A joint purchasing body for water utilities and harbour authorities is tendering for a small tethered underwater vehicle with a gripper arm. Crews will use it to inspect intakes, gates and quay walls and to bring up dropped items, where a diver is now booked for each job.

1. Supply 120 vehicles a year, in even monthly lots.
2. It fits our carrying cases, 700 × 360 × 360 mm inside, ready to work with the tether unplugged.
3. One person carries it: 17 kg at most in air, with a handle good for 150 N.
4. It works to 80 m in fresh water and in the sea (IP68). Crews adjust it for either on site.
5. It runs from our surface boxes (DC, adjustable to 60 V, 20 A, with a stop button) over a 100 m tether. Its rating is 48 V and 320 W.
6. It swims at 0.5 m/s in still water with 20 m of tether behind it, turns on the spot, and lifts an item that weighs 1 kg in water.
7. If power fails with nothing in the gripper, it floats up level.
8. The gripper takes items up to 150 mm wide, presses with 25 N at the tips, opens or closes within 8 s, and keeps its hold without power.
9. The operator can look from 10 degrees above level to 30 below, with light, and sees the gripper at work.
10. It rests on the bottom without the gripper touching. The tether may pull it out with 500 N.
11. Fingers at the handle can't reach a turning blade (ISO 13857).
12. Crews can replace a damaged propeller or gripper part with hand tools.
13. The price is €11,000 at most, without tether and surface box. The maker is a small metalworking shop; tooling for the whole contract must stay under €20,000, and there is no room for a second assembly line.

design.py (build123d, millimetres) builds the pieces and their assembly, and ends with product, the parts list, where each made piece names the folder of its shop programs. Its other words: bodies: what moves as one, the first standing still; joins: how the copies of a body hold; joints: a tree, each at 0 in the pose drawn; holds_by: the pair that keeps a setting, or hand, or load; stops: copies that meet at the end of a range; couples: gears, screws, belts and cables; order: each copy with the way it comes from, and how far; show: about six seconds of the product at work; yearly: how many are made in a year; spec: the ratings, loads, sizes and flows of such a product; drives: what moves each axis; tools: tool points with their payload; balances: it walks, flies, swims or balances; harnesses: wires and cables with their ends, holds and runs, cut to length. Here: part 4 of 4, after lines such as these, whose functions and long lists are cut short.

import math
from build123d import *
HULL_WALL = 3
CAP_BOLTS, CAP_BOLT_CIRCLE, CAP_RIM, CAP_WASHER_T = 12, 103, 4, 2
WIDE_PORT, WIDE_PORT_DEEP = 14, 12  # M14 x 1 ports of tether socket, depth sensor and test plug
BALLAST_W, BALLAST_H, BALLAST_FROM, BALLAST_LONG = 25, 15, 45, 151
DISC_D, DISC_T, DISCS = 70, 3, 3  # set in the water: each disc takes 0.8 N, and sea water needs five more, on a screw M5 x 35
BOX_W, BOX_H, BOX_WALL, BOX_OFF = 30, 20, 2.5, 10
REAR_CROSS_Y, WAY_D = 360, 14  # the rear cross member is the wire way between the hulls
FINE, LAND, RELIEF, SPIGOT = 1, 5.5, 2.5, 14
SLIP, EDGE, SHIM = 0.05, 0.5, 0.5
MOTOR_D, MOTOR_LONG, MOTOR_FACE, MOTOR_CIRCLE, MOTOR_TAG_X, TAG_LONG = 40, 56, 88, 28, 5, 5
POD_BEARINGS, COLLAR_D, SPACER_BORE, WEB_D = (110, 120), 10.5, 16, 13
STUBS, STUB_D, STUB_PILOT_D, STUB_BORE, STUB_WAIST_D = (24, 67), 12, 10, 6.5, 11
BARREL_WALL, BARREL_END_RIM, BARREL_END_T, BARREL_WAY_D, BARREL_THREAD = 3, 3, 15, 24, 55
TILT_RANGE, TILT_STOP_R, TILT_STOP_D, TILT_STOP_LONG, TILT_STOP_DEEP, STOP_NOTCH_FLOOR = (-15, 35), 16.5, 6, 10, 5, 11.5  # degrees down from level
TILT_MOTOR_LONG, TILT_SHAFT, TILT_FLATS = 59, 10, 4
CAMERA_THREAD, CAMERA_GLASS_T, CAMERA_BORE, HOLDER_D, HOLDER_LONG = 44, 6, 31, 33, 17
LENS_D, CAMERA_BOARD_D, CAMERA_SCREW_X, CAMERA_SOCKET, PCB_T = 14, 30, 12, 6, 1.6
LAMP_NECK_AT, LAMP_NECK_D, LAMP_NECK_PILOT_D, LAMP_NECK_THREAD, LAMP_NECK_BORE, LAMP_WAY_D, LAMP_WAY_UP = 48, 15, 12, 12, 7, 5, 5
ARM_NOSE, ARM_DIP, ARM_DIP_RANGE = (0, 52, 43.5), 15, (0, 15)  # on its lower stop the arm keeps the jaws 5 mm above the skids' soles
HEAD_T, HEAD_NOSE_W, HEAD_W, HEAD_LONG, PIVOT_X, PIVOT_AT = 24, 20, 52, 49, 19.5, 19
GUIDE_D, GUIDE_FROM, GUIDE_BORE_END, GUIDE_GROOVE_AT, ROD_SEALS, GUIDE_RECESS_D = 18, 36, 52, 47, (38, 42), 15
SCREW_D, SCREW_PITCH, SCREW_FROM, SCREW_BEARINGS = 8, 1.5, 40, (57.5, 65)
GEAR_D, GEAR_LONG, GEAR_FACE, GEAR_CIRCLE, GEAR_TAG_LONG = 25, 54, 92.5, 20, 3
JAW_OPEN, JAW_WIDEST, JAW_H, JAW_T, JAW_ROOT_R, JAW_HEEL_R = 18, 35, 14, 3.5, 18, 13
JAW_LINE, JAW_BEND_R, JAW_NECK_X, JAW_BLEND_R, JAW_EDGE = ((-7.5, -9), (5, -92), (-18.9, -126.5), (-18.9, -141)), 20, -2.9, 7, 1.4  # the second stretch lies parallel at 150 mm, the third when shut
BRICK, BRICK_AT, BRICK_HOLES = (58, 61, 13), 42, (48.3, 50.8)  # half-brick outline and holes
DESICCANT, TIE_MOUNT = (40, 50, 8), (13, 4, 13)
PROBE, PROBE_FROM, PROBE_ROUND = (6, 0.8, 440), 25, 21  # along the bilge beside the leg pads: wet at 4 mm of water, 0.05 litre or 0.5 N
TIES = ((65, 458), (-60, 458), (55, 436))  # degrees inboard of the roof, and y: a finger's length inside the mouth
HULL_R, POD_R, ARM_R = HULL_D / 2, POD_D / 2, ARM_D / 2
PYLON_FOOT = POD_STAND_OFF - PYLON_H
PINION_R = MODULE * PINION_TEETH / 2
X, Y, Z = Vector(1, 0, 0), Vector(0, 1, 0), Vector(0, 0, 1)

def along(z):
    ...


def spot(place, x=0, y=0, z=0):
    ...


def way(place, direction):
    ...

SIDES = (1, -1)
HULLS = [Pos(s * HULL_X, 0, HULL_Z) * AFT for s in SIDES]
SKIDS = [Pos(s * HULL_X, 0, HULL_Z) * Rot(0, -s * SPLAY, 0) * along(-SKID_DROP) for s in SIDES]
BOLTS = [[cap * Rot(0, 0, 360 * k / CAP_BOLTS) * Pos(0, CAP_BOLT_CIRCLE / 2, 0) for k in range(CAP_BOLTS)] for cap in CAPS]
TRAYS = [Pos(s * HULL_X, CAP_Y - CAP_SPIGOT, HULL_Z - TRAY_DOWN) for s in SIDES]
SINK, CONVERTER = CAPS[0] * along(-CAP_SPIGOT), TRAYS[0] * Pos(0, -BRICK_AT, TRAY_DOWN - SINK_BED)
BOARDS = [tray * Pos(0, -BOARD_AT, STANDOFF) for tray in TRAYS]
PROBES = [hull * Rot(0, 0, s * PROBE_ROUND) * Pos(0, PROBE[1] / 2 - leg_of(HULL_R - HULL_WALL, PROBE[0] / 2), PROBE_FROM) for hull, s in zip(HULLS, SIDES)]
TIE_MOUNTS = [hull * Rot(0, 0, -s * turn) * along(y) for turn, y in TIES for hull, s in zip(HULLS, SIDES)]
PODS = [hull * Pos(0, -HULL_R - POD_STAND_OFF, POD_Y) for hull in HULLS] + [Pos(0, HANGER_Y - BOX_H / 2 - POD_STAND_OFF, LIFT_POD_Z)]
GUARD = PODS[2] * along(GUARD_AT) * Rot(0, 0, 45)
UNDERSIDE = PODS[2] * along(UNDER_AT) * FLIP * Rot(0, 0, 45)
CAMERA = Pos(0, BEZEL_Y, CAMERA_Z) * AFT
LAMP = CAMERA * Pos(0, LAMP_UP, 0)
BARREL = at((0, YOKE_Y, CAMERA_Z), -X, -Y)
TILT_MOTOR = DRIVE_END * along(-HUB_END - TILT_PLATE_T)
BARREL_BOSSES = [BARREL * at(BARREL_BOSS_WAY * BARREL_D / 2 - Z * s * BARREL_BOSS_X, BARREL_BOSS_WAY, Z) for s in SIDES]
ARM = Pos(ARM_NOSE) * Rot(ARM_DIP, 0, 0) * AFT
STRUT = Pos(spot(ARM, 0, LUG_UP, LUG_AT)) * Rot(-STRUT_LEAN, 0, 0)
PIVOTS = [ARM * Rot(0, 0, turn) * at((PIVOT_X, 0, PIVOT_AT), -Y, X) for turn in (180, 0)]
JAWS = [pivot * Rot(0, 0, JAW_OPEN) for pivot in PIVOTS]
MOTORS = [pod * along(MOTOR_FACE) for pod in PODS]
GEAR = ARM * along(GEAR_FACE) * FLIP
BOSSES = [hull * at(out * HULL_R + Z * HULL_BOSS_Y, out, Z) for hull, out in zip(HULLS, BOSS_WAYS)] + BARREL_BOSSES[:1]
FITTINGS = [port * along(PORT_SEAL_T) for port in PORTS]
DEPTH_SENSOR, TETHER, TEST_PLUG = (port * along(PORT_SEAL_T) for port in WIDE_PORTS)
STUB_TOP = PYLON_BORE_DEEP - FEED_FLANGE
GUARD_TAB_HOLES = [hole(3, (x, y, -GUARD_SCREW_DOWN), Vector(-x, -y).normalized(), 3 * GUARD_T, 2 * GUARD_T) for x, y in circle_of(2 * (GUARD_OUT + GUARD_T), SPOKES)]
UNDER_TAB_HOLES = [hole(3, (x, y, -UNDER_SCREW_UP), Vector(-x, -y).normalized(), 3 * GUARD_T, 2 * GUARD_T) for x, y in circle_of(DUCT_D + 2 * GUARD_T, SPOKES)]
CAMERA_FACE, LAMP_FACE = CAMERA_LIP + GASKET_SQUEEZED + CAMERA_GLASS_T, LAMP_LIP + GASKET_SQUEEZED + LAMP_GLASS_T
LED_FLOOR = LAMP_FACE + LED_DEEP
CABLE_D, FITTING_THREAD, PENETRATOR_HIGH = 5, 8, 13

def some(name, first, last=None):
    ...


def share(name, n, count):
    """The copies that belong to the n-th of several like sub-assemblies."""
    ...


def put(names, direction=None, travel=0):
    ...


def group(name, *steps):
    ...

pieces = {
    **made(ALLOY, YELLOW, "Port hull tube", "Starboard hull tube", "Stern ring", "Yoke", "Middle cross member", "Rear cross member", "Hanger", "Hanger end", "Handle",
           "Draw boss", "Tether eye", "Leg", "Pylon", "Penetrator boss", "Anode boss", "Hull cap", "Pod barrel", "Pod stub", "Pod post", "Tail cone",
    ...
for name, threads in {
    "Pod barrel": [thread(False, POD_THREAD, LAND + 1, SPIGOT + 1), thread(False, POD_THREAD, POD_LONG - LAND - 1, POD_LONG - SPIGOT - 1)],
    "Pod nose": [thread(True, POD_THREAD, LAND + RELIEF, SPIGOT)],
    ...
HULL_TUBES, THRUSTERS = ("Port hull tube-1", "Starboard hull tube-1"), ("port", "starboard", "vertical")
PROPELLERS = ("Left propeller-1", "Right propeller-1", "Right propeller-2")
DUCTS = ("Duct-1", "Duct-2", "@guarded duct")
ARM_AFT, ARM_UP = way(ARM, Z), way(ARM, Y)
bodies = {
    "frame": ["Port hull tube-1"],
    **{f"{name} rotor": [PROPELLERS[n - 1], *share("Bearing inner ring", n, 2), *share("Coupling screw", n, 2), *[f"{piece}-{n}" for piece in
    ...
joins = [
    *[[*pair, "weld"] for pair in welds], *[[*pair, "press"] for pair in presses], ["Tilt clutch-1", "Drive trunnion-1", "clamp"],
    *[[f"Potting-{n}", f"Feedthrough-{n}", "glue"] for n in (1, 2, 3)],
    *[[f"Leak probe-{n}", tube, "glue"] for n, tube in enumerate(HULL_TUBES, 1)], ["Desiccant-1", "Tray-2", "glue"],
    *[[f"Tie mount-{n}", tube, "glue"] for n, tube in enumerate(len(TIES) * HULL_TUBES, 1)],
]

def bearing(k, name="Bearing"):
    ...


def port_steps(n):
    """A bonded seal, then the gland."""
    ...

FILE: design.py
def wide_port_steps(n):
    return [put([f"Wide port seal-{n}", f"Wide port seal lip-{n}"], Y, 10), put(("Depth sensor-1", "Tether socket-1", "Test plug-1")[n - 1], Y, 20)]


def feedthrough_steps(n):
    """Potted and pressure-tested on the bench, then pushed into the pylon from outside, wires first."""
    up, rings = way(PODS[n - 1], Y), share("Feedthrough O-ring", n, 4)
    return [group(f"feedthrough {n}", put(f"Feedthrough-{n}"), {"put": [f"Potting-{n}"], "in_place": "poured"}, put(rings[:2], up, 10), put(rings[2:], -up, 10)),
            put(f"@feedthrough {n}", -up, 25)]


def hull_groups(n):
    return [group(f"bow {n}", put(f"Nose dome-{n}"), put(f"Trim post-{n}", Y, 70)),
            group(f"hull {n}", put(HULL_TUBES[n - 1]), put(f"Leg pad-{2 * n - 1}", -Y, 140), put(f"Leg pad-{2 * n}", Y, 100),
                  put(f"@bow {n}", -Y, 20), put(f"Stern ring-{n}", Y, 20), put(f"Pylon-{n}", -Z, 20),
                  put(f"Penetrator boss-{n}", way(BOSSES[n - 1], Z), 20), put(share("Leg", n, 2), way(SKIDS[n - 1], -Z), 20))]


def skid_steps(n):
    up, side = way(SKIDS[n - 1], Z), way(SKIDS[n - 1], X)
    front, rear = share("Skid toe", n, 2)
    return [group(f"skid {n}", put(f"Skid rail-{n}"), put(f"Ballast bar-{n}", -Y, BALLAST_LONG + 20), put(share("Skid peg", n, 2), up, 20), put(front, -Y, 20), put(rear, Y, 20)),
            put(f"@skid {n}", -up, 45), put(share("Leg bolt", n, 4)[::2], side, 15), put(share("Leg bolt", n, 4)[1::2], -side, 15)]


def thruster_steps(n):
    # Barrel and stub get their fits after the feet are welded in; these steps take them finished
    side, up, aft = (way(PODS[n - 1], axis) for axis in (X, Y, Z))
    guard = [put("Duct guard-1", aft, 20), *[put(f"Guard screw-{k}", way(GUARD, -each["along"]), 12) for k, each in enumerate(GUARD_TAB_HOLES, 1)]]
    # The duct's washers and screws go in through its mouth; the key reaches them between duct and lower guard
    guarded = [group("guarded duct", put("Vertical duct-1"), put("Underside guard-1", -aft, 30),
                     *[put(f"Guard screw-{k}", way(UNDERSIDE, -each["along"]), 12) for k, each in enumerate(UNDER_TAB_HOLES, len(GUARD_TAB_HOLES) + 1)])]
    return [
        *(guarded if n == 3 else []),
        group(f"spindle {n}", put(f"Propeller shaft-{n}"), put(bearing(2 * n - 1), -aft, 20), put(f"Bearing spacer-{n}", aft, 70), put(bearing(2 * n), aft, 65)),
        group(f"motor {n}", put([f"Thruster motor-{n}", f"Thruster motor shaft-{n}"]), put(f"Coupling-{n}", aft, 20), put(share("Coupling screw", n, 2), side, 20),
              put(f"Motor mount-{n}", aft, 30), put(share("Motor screw", n, 2), aft, 30)),
        group(f"tail {n}", put(f"Tail cone-{n}"), put(f"@spindle {n}", -aft, 110), *[put(seal, aft, 55) for seal in share("Shaft seal", n, 2)],
              put(f"Pod O-ring-{2 * n}", -aft, 20), put(f"@motor {n}", -aft, 40), put(f"Drive pin-{n}", side, 20)),
        group(f"thruster {n}", put(f"Pod barrel-{n}"), put([f"Pod stub-{n}", f"Pod post-{n}"], up, 15), put(f"@tail {n}", aft, 85),
              put(DUCTS[n - 1], aft, 60), put(share("Duct washer", n, 2), aft, 50), *[put(each, side * s, 9) for each, s in zip(share("Duct screw", n, 2), SIDES)],
              put(PROPELLERS[n - 1], aft, 40), put(f"Propeller washer-{n}", aft, 20), put(f"Propeller nut-{n}", aft, 20), *(guard if n == 3 else [])),
        put(f"@thruster {n}", -up, 14), put(share("Pylon screw", n, 4)[::2], side, 30), put(share("Pylon screw", n, 4)[1::2], -side, 30),
    ]


def nose_steps(n):
    """A pod is shut once its motor's wires are plugged on."""
    aft = way(PODS[n - 1], Z)
    return [group(f"nose {n}", put(f"Pod nose-{n}"), put(f"Pod O-ring-{2 * n - 1}", aft, 20)),
            {"put": [f"@nose {n}"], "path": [list(aft * -(SPIGOT + EDGE)), [60 if n == 1 else -60, 0, 0]]}]


def cap_steps(n):
    cooled = [put("Heat block-1", -Y, 20), put(some("Heat block screw", 1, 3), -Y, 20), put("Converter-1", Z, 20), put(some("Converter screw", 1, 4), -Z, 20)]
    on_cap, on_tray = (cooled, []) if n == 1 else ([], [put("Desiccant-1", -Z, 20)])
    return [
        group(f"tray {n}", put(f"Tray-{n}"), put(share("Standoff", n, 4), -Z, 20), *on_tray),
        group(f"cap {n}", put(f"Hull cap-{n}"), put(f"Cap face O-ring-{n}", -Y, 25), put(f"Cap bore O-ring-{n}", -Y, 20),
              *wide_port_steps(n), *on_cap, put(f"@tray {n}", -Y, 80), put(share("Tray screw", n, 2), -Y, 15),
              put(("Drive board-1", "Control board-1")[n - 1], Z, 20), put(share("Board screw", n, 4), Z, 20)),
        put(f"@cap {n}", Y, 185), *[put(name, way(place, Y), 12) for name, place in zip(share("Cap nut", n, CAP_BOLTS), BOLTS[n - 1])],
        put(share("Cap washer", n, CAP_BOLTS), Y, 20), put(share("Cap bolt", n, CAP_BOLTS), Y, 20),
    ]


head_steps = [
    group("tilt motor", put(["Tilt motor-1", "Tilt motor shaft-1"]), put("Tilt plate-1", -X, 20), put(some("Tilt motor screw", 1, 2), -X, 15)),
    group("drive trunnion", put("Drive trunnion-1"), put(some("Trunnion O-ring", 1, 2), X, 20)),
    group("clutch", put("Tilt clutch-1"), *[put(name, -Y, 20) for name in (*some("Clutch disc spring", 1, 4), "Clutch screw-1")]),
    group("tilt drive", put("Barrel plug-1"), put("Tilt bush-2", -X, 15), put("Barrel O-ring-1", X, 30), put("@drive trunnion", -X, 35),
          put("@clutch", X, 15), put("@tilt motor", X, 20), put(some("Tilt plate screw", 1, 2), X, 15)),
    group("camera tube", put("Camera housing-1"), put("Lamp neck-1", Z, 15)),
    group("camera head", put("Head barrel-1"), put("Barrel end-1", X, 20), put("@camera tube", -Y, 25),
          put("Penetrator boss-3", way(BARREL_BOSSES[0], Z), 15), put("Anode boss-2", way(BARREL_BOSSES[1], Z), 15),
          put("Neck O-ring-1", Z, 20), put("Lamp housing-1", Z, 20), *port_steps(3), *[put(name, way(BARREL_BOSSES[1], Z), 20) for name in ("Head anode-1", "Head anode screw-1")],
          put(["Tilt bush-1", "Tilt stop pin-1"], X, 15), put("Idle trunnion-1", X, 20), put("@tilt drive", -X, 100)),
    put("@camera head", -Y, 250), put("Yoke dowel-1", X, 32), put("Yoke dowel-2", -X, 32),
    put(some("Yoke shim", 1, 4), Y, 35), put(some("Yoke bolt", 1, 2), X, 32), put(some("Yoke bolt", 3, 4), -X, 32),
    put(["LED plate-1", "LED emitter-1"], -Y, 20), put(some("LED screw", 1, 2), -Y, 20), put("Lamp O-ring-1", -Y, 10), put("Lamp window-1", -Y, 10),
    put("Lamp gasket-1", -Y, 10), put("Lamp bezel-1", -Y, 35),
    group("camera", put("Camera holder-1"), put("Holder pin-1", Z, 10), put("Camera-1", Y, 25), put(some("Camera screw", 1, 2), Y, 15)),
    put("@camera", -Y, 35), put(["Holder O-ring-1", "Camera O-ring-1"], -Y, 10), put("Camera window-1", -Y, 10), put("Camera gasket-1", -Y, 10), put("Camera bezel-1", -Y, 25),
]

gripper_steps = [
    group("screw", put("Lead screw-1"), put(bearing(1, "Screw bearing"), -ARM_AFT, 30), put("Support ring-1", ARM_AFT, 20), put(bearing(2, "Screw bearing"), ARM_AFT, 20)),
    group("rod", put("Rod guide-1"), put(some("Rod O-ring", 1, 2), -ARM_AFT, 15), put("Guide O-ring-1", ARM_AFT, 15), put("Push rod-1", -ARM_AFT, 25), put("@screw", ARM_AFT, 25)),
    group("gear motor", put(["Gear motor-1", "Gear motor shaft-1"]), put("Coupling-4", -ARM_AFT, 20), put(share("Coupling screw", 4, 2), way(GEAR, X), 15),
          put("Gear carrier-1", -ARM_AFT, 30), put(some("Gear motor screw", 1, 2), -ARM_AFT, 35)),
    *[group(f"jaw {n}", put(f"Jaw-{n}"), put(f"Jaw pinion-{n}", way(jaw, -X), 35), put(f"Pivot sleeve-{n}", ARM_UP, 20), put(f"Jaw dowel-{n}", ARM_UP, 20),
            *[put(name, way(jaw, Z) * s, 10) for name, s in zip(share("Jaw washer", n, 2), SIDES)]) for n, jaw in enumerate(JAWS, 1)],
    group("hand", put("Gripper head-1"), put("Head shim-1", ARM_AFT, 35), put("Arm O-ring-1", ARM_AFT, 35), put("@rod", ARM_AFT, 85), put("Bearing retainer-1", ARM_AFT, 25),
          put("@jaw 1", X, 35), put("@jaw 2", -X, 35), put(some("Pivot washer", 1, 2), ARM_UP, 10), put(some("Pivot screw", 1, 2), ARM_UP, 30),
          put("@gear motor", ARM_AFT, 30), put("Carrier screw-1", -X, 10), put("Carrier screw-2", X, 10)),
    group("arm plug", put("Arm plug-1"), put("Arm O-ring-2", -ARM_AFT, 20), *port_steps(4)),
    group("gripper", put("Arm body-1"), put("@hand", -ARM_AFT, 100), put("Head key-1", -ARM_UP, 15), put(some("Anode screw", 1, 2), X, 25),
          put(some("Anode", 1, 2), -X, 15), put(some("Anode nut", 1, 2), -X, 15), put("@arm plug", ARM_AFT, 25)),
    put("@gripper", way(STRUT, -Z), 20), put(some("Serrated washer", 1, 2), way(STRUT, -Y), 15),
    put("Fork washer-1", X, 10), put("Fork bolt-1", X, 25), put("Fork washer-2", -X, 12), put("Fork nut-1", -X, 12),
]

order = [
    *hull_groups(1), *hull_groups(2),
    group("stern bridge", put("Hanger-1"), put("Hanger end-1", -Z, 15), put("Pylon-3", -Y, 15), put("Rear cross member-1", Z, 15), put("Draw boss-1", Y, 15), put("Tether eye-1", Y, 15)),
    group("bow bridge", put("Yoke-1"), put("Anode boss-1", -Y, 15)),
    put("@hull 1"), put("@bow bridge", -X, 50), put("Middle cross member-1", -X, 30), put("@stern bridge", -X, 30), put("@hull 2", -X, 60), put("Handle-1", Z, 30),
    {"put": ["Arm strut-1"], "path": [[0, 10, 0], [0, 0, -120]]}, put(some("Strut washer", 1, 2), -Y, 10), put(some("Strut screw", 1, 2), -Y, 25),
    *port_steps(1), *port_steps(2), put(some("Cap dowel", 1, 2), Y, 15), put("Frame anode-1", -Y, 20), put("Frame anode screw-1", -Y, 25),
    put(some("Trim weight", 1, 2), Y, 570), put("Trim weight-3", Y, 560),
    *[{"put": [f"Leak probe-{n}"], "path": [list(way(place, Y) * HULL_R / 2), [0, 510, 0]]} for n, place in enumerate(PROBES, 1)],
    *[{"put": [f"Tie mount-{n}"], "path": [list(way(place, Y) * -HULL_R / 2), [0, 100, 0]]} for n, place in enumerate(TIE_MOUNTS, 1)],
    *feedthrough_steps(1), *feedthrough_steps(2), *feedthrough_steps(3), *wide_port_steps(3),
    *skid_steps(1), *skid_steps(2), *thruster_steps(1), *thruster_steps(2), *thruster_steps(3),
    *nose_steps(1), *nose_steps(2), *nose_steps(3), *head_steps, *gripper_steps, *cap_steps(1), *cap_steps(2),
    *[{"put": [name], "path": [[0, 0, -110], [200, 0, 0]]} for name in some("Trim disc", 1, DISCS)],
    {"put": ["Disc screw-1"], "path": [[0, 0, -70], [45, 0, 0], [0, 0, -60], [200, 0, 0]]},
]


# Supply rails
#   Tether        50 m, with a power pair of 2.5 mm2 (0.8 ohm out and back) and two twisted pairs. The surface supply, 20 A, is set to 53.5 V; its stop button cuts the tether.
#                 At full thrust (322 W, with the converter taken at 85 %) 48 V and 6.7 A arrive; with every drive at its limit (620 W), 41.5 V, against the converter's least of 36.
#                 It can bring 890 W. A tether of 100 m takes a pair of 4 mm2: 46.5 and 36.5 V.
#   48 V          tether socket -> control board J6, 10 A fuse, J7 -> link -> drive board J1, J2 -> converter, in AWG16. The converter isolates, so the 48 V return never meets the signals' ground.
#   24 V, 25 A    converter -> drive board J2 -> a 5 A fuse and a three-phase bridge for each thruster (J3 port, J4 starboard, J5 vertical), whose A4963 by itself holds
#                 the current to 7 A; the DRV8871 of the gripper, limited to 0.4 A (J6); a 1 A fuse and the link (J7) to the control board.
#                 Together they draw 11.4 A at rated load and 22 A with every drive at its limit.
#   12 V, 1 A     regulator on the control board -> camera, lamp and the DRV8871 of the tilt motor, limited to 0.25 A (J3)
#   5 V, 1 A      a regulator on each board -> controllers, RS-485 (control J2), depth sensor (drive J9), leak probes; 3.3 V from it for the heading sensor
# The drive board's firmware is to ramp each throttle over 0.5 s, which keeps socket and fuse under 8 A, and to stop all motors 1 s after the last command; the vehicle then floats up.
def socket(board, ref):
    return {"board": f"{board} board-1", "ref": ref, "fitted_in_place": True}


def wire_end(copy, by, place, out, **more):
    return {"on": copy, "by": by, "at": list(place.position), "out": list(way(place, out)), "row": list(way(place, X)), **more}


def hold(place, axis=Z, **how):
    return {**how, "at": list(place.position), "along": list(way(place, axis))}


def lead(place, *points):
    return [list(spot(place, *point)) for point in points]


def inboard(n, *points):
    """Points in a hull: toward the other hull, up, and aft."""
    return lead(HULLS[n], *[(SIDES[n] * x, y, z) for x, y, z in points])


def gland(n, axis):
    return hold(FITTINGS[n - 1] * along(PENETRATOR_HIGH / 2), axis, by=f"Penetrator-{n}")


def by_mount(n, up=0, aft=0, **how):
    """At the n-th tie mount, which the wires pass upward along the wall."""
    s = -math.copysign(1, SIDES[(n - 1) % 2] * TIES[(n - 1) // 2][0])
    return hold(TIE_MOUNTS[n - 1] * Pos(s * up, HULL_R - HULL_WALL - TIE_MOUNT[1] - 3, aft), X * s, **how)


def tie(n, aft=0):
    return by_mount(n, aft=aft, tie=f"Tie mount-{n}")


def sleeved(*via):
    return {"via": list(via), "cover": "sleeve"}


def thruster_lead(n, name, ref, colour, sleeve_from, *way_to_tie):
    """From the motor through its feedthrough to the drive board; it is drawn in by itself on a cord, and its housing goes on outside the hull."""
    pod, aft = PODS[n - 1], 4.5 * (2 - n)
    return {"name": f"{THRUSTERS[n - 1].capitalize()} thruster lead", "after": f"@feedthrough {n}",
            "ends": {"board": {**socket("Drive", ref), "keyed": f"{colour} wire and housing"},
                     "motor": wire_end(f"Thruster motor-{n}", "flag", MOTORS[n - 1] * along(-MOTOR_LONG - TAG_LONG), -Z, pitch=MOTOR_TAG_X)},
            "holds": {"potting": hold(pod * Pos(0, PYLON_FOOT + STUB_TOP, STUBS[0]), Y, by=f"Potting-{n}"), "sleeve": hold(pod * Pos(sleeve_from)), "tie": tie(1, aft)},
            "runs": [["motor", 65, *lead(pod, (0, 2, 12), (0, 14, 20), (0, 24, STUBS[0])), "potting", 35, "sleeve"], sleeved("sleeve", *way_to_tie, "tie"),
                     {"via": ["tie", 170, *inboard(0, (25, 42, 450 + aft), (18 - 14 * n, 44, 415 + aft), (18 - 14 * n, 40, 460)), "board"], "cover": "twisted"}],
            "wires": [[f"{name}_{phase}", f"board.{k}", f"motor.{k}", f"AWG20 {shade}", 3.5] for k, (phase, shade) in enumerate(zip("ABC", (colour, "black", "white")), 1)]}


def tether_pair(name, ref, x, long, size, amps, *cores):
    """The socket's own leads end in plugs beside it, so it is changed with the cap on the bench."""
    return {"name": f"Tether {name} leads", "after": "Board screw-8",
            "ends": {"board": socket("Control", ref), "tether": wire_end("Tether socket-1", "lead", TETHER * Pos(x, 0, 1 - WIDE_PORT_DEEP) * Rot(0, 0, 90), -Z, pitch=2.2)},
            "runs": [{"via": ["tether", long, "board"], "cover": "twisted"}],
            "wires": [[net, f"tether.{k}", f"board.{k}", f"{size} {colour}", amps] for k, (net, colour) in enumerate(cores, 1)]}


def bridge_way(n, aft=0, up=0):
    """From the rear cross member into the n-th hull."""
    return inboard(n, (75, up - BOX_OFF, REAR_CROSS_Y + aft), (56, up - BOX_OFF, REAR_CROSS_Y + aft))


HEAD_CORES = (("VIDEO", "camera.1", "yellow", 0.02), ("GND", "camera.2", "black", 0.12), ("+12V", "camera.3", "red", 0.12), ("LAMP+", "lamp.1", "white", 0.33),
              ("LAMP-", "lamp.2", "blue", 0.33), ("TILT_B", "tilt.1", "green", 0.25), ("TILT_A", "tilt.2", "brown", 0.25))
GRIP_CORES, STRIP_AFTER = (("GRIP_B", "blue"), ("GRIP_A", "brown")), 10
TILT_PLUG = {"by": "JST PH 2", "body": "camera head", "at": list(spot(CAMERA, 0, -9, 55))}
harnesses = [
    thruster_lead(1, "PORT", "J3", "red", (0, 53, 50), 295, *inboard(0, (15, -48, 280), (44, -22, 400), (49, -2, 458))),
    thruster_lead(2, "STBD", "J4", "green", (0, 53, 50), 400, *inboard(1, (10, -48, 280), (32, -18, 348)), *bridge_way(1, -3.3, 2)[::-1], *bridge_way(0, -3.3, 2),
                  *inboard(0, (42, -2, 375), (50, 2, 440))),
    thruster_lead(3, "VERT", "J5", "yellow", (0, 55, 50), 280, *lead(PODS[2], (0, 53, 150)), *bridge_way(0, -1, -3.5), *inboard(0, (45, -10, 375), (50, 8, 435))),
    {"name": "Link", "after": "@feedthrough 3",
     "ends": {"supply out": socket("Control", "J7"), "supply in": socket("Drive", "J1"), "link out": socket("Drive", "J7"), "link in": socket("Control", "J1")},
     "holds": {"port tie": tie(5), "starboard tie": tie(6), **{f"{side} fan": hold(board * Pos(0, 0, 36), Y) for side, board in zip(THRUSTERS, BOARDS)}},
     "runs": [sleeved("starboard tie", 280, *inboard(1, (50, 5, 400)), *bridge_way(1, 3, 1.5)[::-1], *bridge_way(0, 3, 1.5), *inboard(0, (50, 10, 400)), "port tie"),
              *[{"via": [f"{side} tie", 120, *inboard(n, (20, 42, 410), (0, 30, 400)), f"{side} fan"], "cover": "spiral"} for n, side in enumerate(THRUSTERS[:2])],
              ["port fan", 65, "supply in"], ["port fan", 75, "link out"], ["starboard fan", 45, "supply out"], ["starboard fan", 75, "link in"]],
     "wires": [*[[net, f"supply out.{pin}", f"supply in.{k}", f"AWG16 PTFE {colour}", 6.7] for k, (net, pin, colour) in enumerate((("+48V_FUSED", 1, "orange"), ("RETURN", 3, "brown")), 1)],
               *[[net, f"link out.{k}", f"link in.{k}", f"AWG26 PTFE {colour}", amps] for k, (net, colour, amps) in
                 enumerate((("LINK_24V>+24V", "red", 0.5), ("GND", "black", 0.5), ("COMMAND", "violet", 0.01), ("STATUS", "grey", 0.01)), 1)]]},
    tether_pair("supply", "J6", 0, 75, "AWG16 PTFE", 6.7, ("+48V", "orange"), ("RETURN", "brown")),
    tether_pair("command", "J2", 4, 45, "AWG26 PTFE", 0.05, ("RS485_A", "blue"), ("RS485_B", "white")),
    tether_pair("video", "J4", -4, 45, "AWG26 PTFE", 0.02, ("VIDEO+", "yellow"), ("VIDEO-", "green")),
    # Both outside cables are water-blocked, so a flooded head or arm can't pipe water into a hull.
    {"name": "Camera cable", "after": "Yoke bolt-4",
     "ends": {"board": socket("Control", "J3"), "hull strip": by_mount(4, STRIP_AFTER, by="strip"),
              "head strip": hold(BARREL_BOSSES[0] * along(-BARREL_WALL), -Z, by="strip", body="camera head"),
              "camera": wire_end("Camera-1", "JST PH 3", CAMERA * along(CAMERA_FACE + HOLDER_LONG + PCB_T + CAMERA_SOCKET), Z, fitted_in_place=True),
              "lamp": wire_end("LED plate-1", "solder", LAMP * Pos(0, LAMP_WAY_UP, LED_FLOOR), Z, pitch=2),
              "tilt": {**TILT_PLUG, "out": [0, -1, 0], "row": [1, 0, 0], "mates": "Tilt motor leads.plug", "fitted_in_place": True}},
     "holds": {"tie": tie(4), "hull gland": gland(2, Z), "head gland": gland(3, -Z), "fan": hold(CAMERA * Pos(0, 3, 85), -Z, body="camera head")},
     "runs": [["board", 150, *inboard(1, (-22, 28, 425), (-12, 44, 430)), "hull strip"],
              ["hull strip", STRIP_AFTER, "tie", 320, *inboard(1, (-48, -5, 400), (-15, 5, 275)), "hull gland", 170, [5, 245, 145], "head gland", 23, "head strip"],
              ["head strip", 90, *lead(BARREL, (-12, 15, -15), (12, 15, -5)), "fan"], ["fan", 100, "camera"], ["fan", 90, "tilt"],
              ["fan", 150, *lead(LAMP, (0, -36, LAMP_NECK_AT + 6), (0, -12, LAMP_NECK_AT), (0, LAMP_WAY_UP, LAMP_NECK_AT - 2), (0, LAMP_WAY_UP, 35)), "lamp"]],
     "wires": [wire for k, (net, end, colour, amps) in enumerate(HEAD_CORES, 1) for wire in
               ([net, f"board.{k}", f"hull strip.{k}", f"0.14 mm2 {colour}", amps], [net, f"head strip.{k}", end, f"0.14 mm2 {colour}", amps])],
     "cables": [{"kind": "7x0.14 screened water-blocked PUR robot cable", "d": CABLE_D, "from": "hull strip", "to": "head strip",
                 "cores": [[net, str(k), str(k), colour, amps] for k, (net, _, colour, amps) in enumerate(HEAD_CORES, 1)]}]},

    {"name": "Tilt motor leads", "after": "@tilt drive",
     "ends": {"motor": wire_end("Tilt motor-1", "lead", TILT_MOTOR * along(-TILT_MOTOR_LONG - GEAR_TAG_LONG / 2), -Y, pitch=2 * MOTOR_TAG_X),
              "plug": {**TILT_PLUG, "out": [0, 1, 0], "row": [1, 0, 0], "mates": "Camera cable.tilt"}},
     "runs": [["motor", 175, *lead(BARREL, (0, -19, -30), (22, -8, -3)), "plug"]],
     "wires": [[net, f"motor.{k}", f"plug.{k}", f"0.14 mm2 {colour}", amps] for k, (net, _, colour, amps) in enumerate(HEAD_CORES[5:], 1)]},
    {"name": "Gripper cable", "after": "@hand",
     "ends": {"board": socket("Drive", "J6"), "hull strip": by_mount(3, STRIP_AFTER, by="strip"),
              "motor": wire_end("Gear motor-1", "solder", GEAR * along(-GEAR_LONG - GEAR_TAG_LONG), -Z, pitch=2 * MOTOR_TAG_X)},
     "holds": {"tie": tie(3), "hull gland": gland(1, Z), "arm gland": gland(4, -Z)},
     "runs": [["board", 150, *inboard(0, (-22, 28, 425), (-12, 44, 430)), "hull strip"],
              ["hull strip", STRIP_AFTER, "tie", 320, *inboard(0, (-48, -5, 400), (-15, 5, 275)), "hull gland", 180, [-8, 240, 145], "arm gland", 28.5, "motor"]],
     "wires": [[net, f"board.{k}", f"hull strip.{k}", f"0.34 mm2 {colour}", 0.4] for k, (net, colour) in enumerate(GRIP_CORES, 1)],
     "cables": [{"kind": "2x0.34 water-blocked PUR cable", "d": CABLE_D, "from": "hull strip", "to": "motor",
                 "cores": [[net, str(k), str(k), colour, 0.4] for k, (net, colour) in enumerate(GRIP_CORES, 1)]}]},
    {"name": "Converter leads", "after": "Board screw-4",
     "ends": {"board": socket("Drive", "J2"), "converter": wire_end("Converter-1", "lead", CONVERTER * Pos(0, -BRICK[1] / 2, BRICK[2] / 2), -Y, pitch=3)},
     "runs": [["converter", 165, *lead(TRAYS[0], (0, -136, -8), (0, -156, 15), (-4, -142, 44)), "board"]],
     "wires": [[net, f"converter.{k}", f"board.{k}", f"AWG16 silicone {colour}", amps] for k, (net, colour, amps) in
               enumerate([("+48V_FUSED", "orange", 6.7), ("RETURN", "brown", 6.7), *3 * [("GND", "black", 4.4)], *3 * [("+24V", "red", 4.4)]], 1)]},
    {"name": "Depth sensor leads", "after": "Board screw-4",
     "ends": {"board": socket("Drive", "J9"), "sensor": wire_end("Depth sensor-1", "lead", DEPTH_SENSOR * along(1 - WIDE_PORT_DEEP), -Z, pitch=1)},
     "runs": [["sensor", 45, "board"]],
     "wires": [[net, f"sensor.{k}", f"board.{k}", f"AWG28 {colour}", 0.01] for k, (net, colour) in enumerate((("+5V", "red"), ("SCL", "green"), ("SDA", "white"), ("GND", "black")), 1)]},
    *[{"name": f"{board} leak probe leads", "after": "@feedthrough 3",
       "ends": {"board": socket(board, ref), "probe": wire_end(f"Leak probe-{n}", "lead", PROBES[n - 1] * Pos(0, PROBE[1] / 2, PROBE[2] - 3), Y, pitch=2)},
       "holds": {"tie": tie(2 + n, 4.5)},
       "runs": [["probe", 135, *inboard(n - 1, (-15, -48, 462), (-50, -12, 462)), "tie", 130, "board"]],
       "wires": [["LEAK", "probe.1", "board.1", "AWG26 blue", 0.01], ["GND", "probe.2", "board.2", "AWG26 black", 0.01]]}
      for n, board, ref in ((1, "Drive", "J8"), (2, "Control", "J5"))],
]

JAW_RANGE = [-JAW_OPEN, JAW_WIDEST - JAW_OPEN]
ROD_RANGE = [PINION_R * math.radians(end) for end in JAW_RANGE]
SCREW_RANGE = [360 * end / SCREW_PITCH for end in ROD_RANGE]
product = {
    "name": "Twin-hull underwater ROV with gripper arm",
    "yearly": 120,
    "balances": True,
    "pieces": pieces,
    "bodies": bodies,
    "joins": joins,
    "joints": [
        *[{"name": f"{name} propeller", "type": "hinge", "on": "frame", "moves": f"{name} rotor", "at": list(spot(pod, z=POD_BEARINGS[1])), "axis": list(way(pod, Z))}
          for name, pod in zip(THRUSTERS, PODS)],
        # Tilted 35 degrees down, the camera has the gripping point 9 degrees and the shut tips 6 degrees below its axis.
        {"name": "camera tilt", "type": "hinge", "on": "frame", "moves": "camera head", "at": list(BARREL.position), "axis": [1, 0, 0], "range": list(TILT_RANGE)},
        # Full thrust on the jaws (3.2 N m) and the payload (1.9) both press the arm onto its lower stop, where it is drawn. Set higher, it is held by the
        # serrated washers, which the fork's bolt (A4-80 at 3.3 N m, 3.7 kN) sinks into lug and cheeks: 11 N m.
        {"name": "arm tilt", "type": "hinge", "on": "frame", "moves": "arm", "at": list(STRUT.position), "axis": [1, 0, 0],
         "range": [dip - ARM_DIP for dip in ARM_DIP_RANGE], "holds_by": ["Serrated washer-1", "Arm body-1"]},
        {"name": "lead screw", "type": "hinge", "on": "arm", "moves": "lead screw", "at": list(spot(ARM, z=SCREW_BEARINGS[1])), "axis": list(ARM_AFT), "range": SCREW_RANGE},
        {"name": "push rod", "type": "slide", "on": "arm", "moves": "push rod", "at": list(spot(ARM, z=ROD_SEALS[1])), "axis": list(-ARM_AFT), "range": ROD_RANGE},
        *[{"name": f"{name} jaw", "type": "hinge", "on": "arm", "moves": f"{name} jaw", "at": list(pivot.position), "axis": list(way(pivot, Z)), "range": JAW_RANGE}
          for name, pivot in zip(THRUSTERS, PIVOTS)],
    ],
    "stops": [
        *[{"joint": "arm tilt", "at": dip - ARM_DIP, "between": ["Arm body-1", "Arm strut-1"]} for dip in ARM_DIP_RANGE],
        *[{"joint": "camera tilt", "at": end, "between": ["Tilt stop pin-1", "Idle trunnion-1"]} for end in TILT_RANGE],
        {"joint": "lead screw", "at": SCREW_RANGE[0], "between": ["Jaw-1", "Jaw-2"]},
        {"joint": "lead screw", "at": SCREW_RANGE[1], "between": ["Push rod-1", "Gripper head-1"]},
    ],
    "couples": [
        {"follows": "push rod", "drive": "lead screw", "ratio": SCREW_PITCH / 360, "between": ["Push rod-1", "Lead screw-1"]},
        *[{"follows": f"{name} jaw", "drive": "push rod", "ratio": math.degrees(1 / PINION_R), "between": [f"Jaw pinion-{n}", "Push rod-1"]} for n, name in enumerate(THRUSTERS[:2], 1)],
    ],
    # Each propeller gives about 21 N at 3000 rpm, the vertical one 12 N through its two guards. The lead screw locks itself and pulls the rod with 800 N, which gives each jaw 4.8 N m, or 34 N at the tip.
    # The pinions' teeth then bear 100 MPa at the root and 515 MPa on the flank; with all of the pull on one jaw, 200 and 730 MPa, which drawn bronze takes.
    "drives": [
        *[{"joint": f"{name} propeller", "by": [f"Thruster motor-{n}", f"Thruster motor shaft-{n}"], "rated": 0.2, "peak": 0.4, "speed": 18000} for n, name in enumerate(THRUSTERS, 1)],
        {"joint": "camera tilt", "by": ["Tilt motor shaft-1", "Tilt motor-1"], "rated": 1, "peak": 1.1, "speed": 36},
        {"joint": "lead screw", "by": ["Gear motor-1", "Gear motor shaft-1"], "rated": 0.5, "peak": 0.55, "speed": 360},
    ],
    "tools": [{"on": "Gripper head-1", "at": list(spot(ARM, z=PIVOT_AT + JAW_LINE[2][1])), "payload_kg": 1}],
    "harnesses": harnesses,
    "order": order,
    "show": [
        {"light": True, "seconds": 0.4},
        {"move": {"vertical propeller": 1080, "camera tilt": TILT_RANGE[0], "arm tilt": -10}, "seconds": 1.2, "steady": True},
        {"move": {"port propeller": 1440, "starboard propeller": -1440, "camera tilt": TILT_RANGE[1], "lead screw": SCREW_RANGE[1]}, "seconds": 1.6, "steady": True},
        {"move": {"lead screw": SCREW_RANGE[0]}, "seconds": 2.2},
        {"move": {"port propeller": 0, "starboard propeller": 0, "vertical propeller": -360, "camera tilt": 0}, "seconds": 1.4, "steady": True},
    ],
    "spec": {"grams": 15000, "volts": 48, "watts": 320, "ip": 68,
             "work": [{"drive": "lead screw", "by": "motor", "out": "port jaw", "travel": JAW_WIDEST, "newtons": 4400, "rated": 500}],
             "loads": [{"on": "Handle-1", "newtons": 150, "way": [0, 0, 1]}, {"on": "Tether eye-1", "newtons": 500, "way": [0, 1, 0]}]},
}
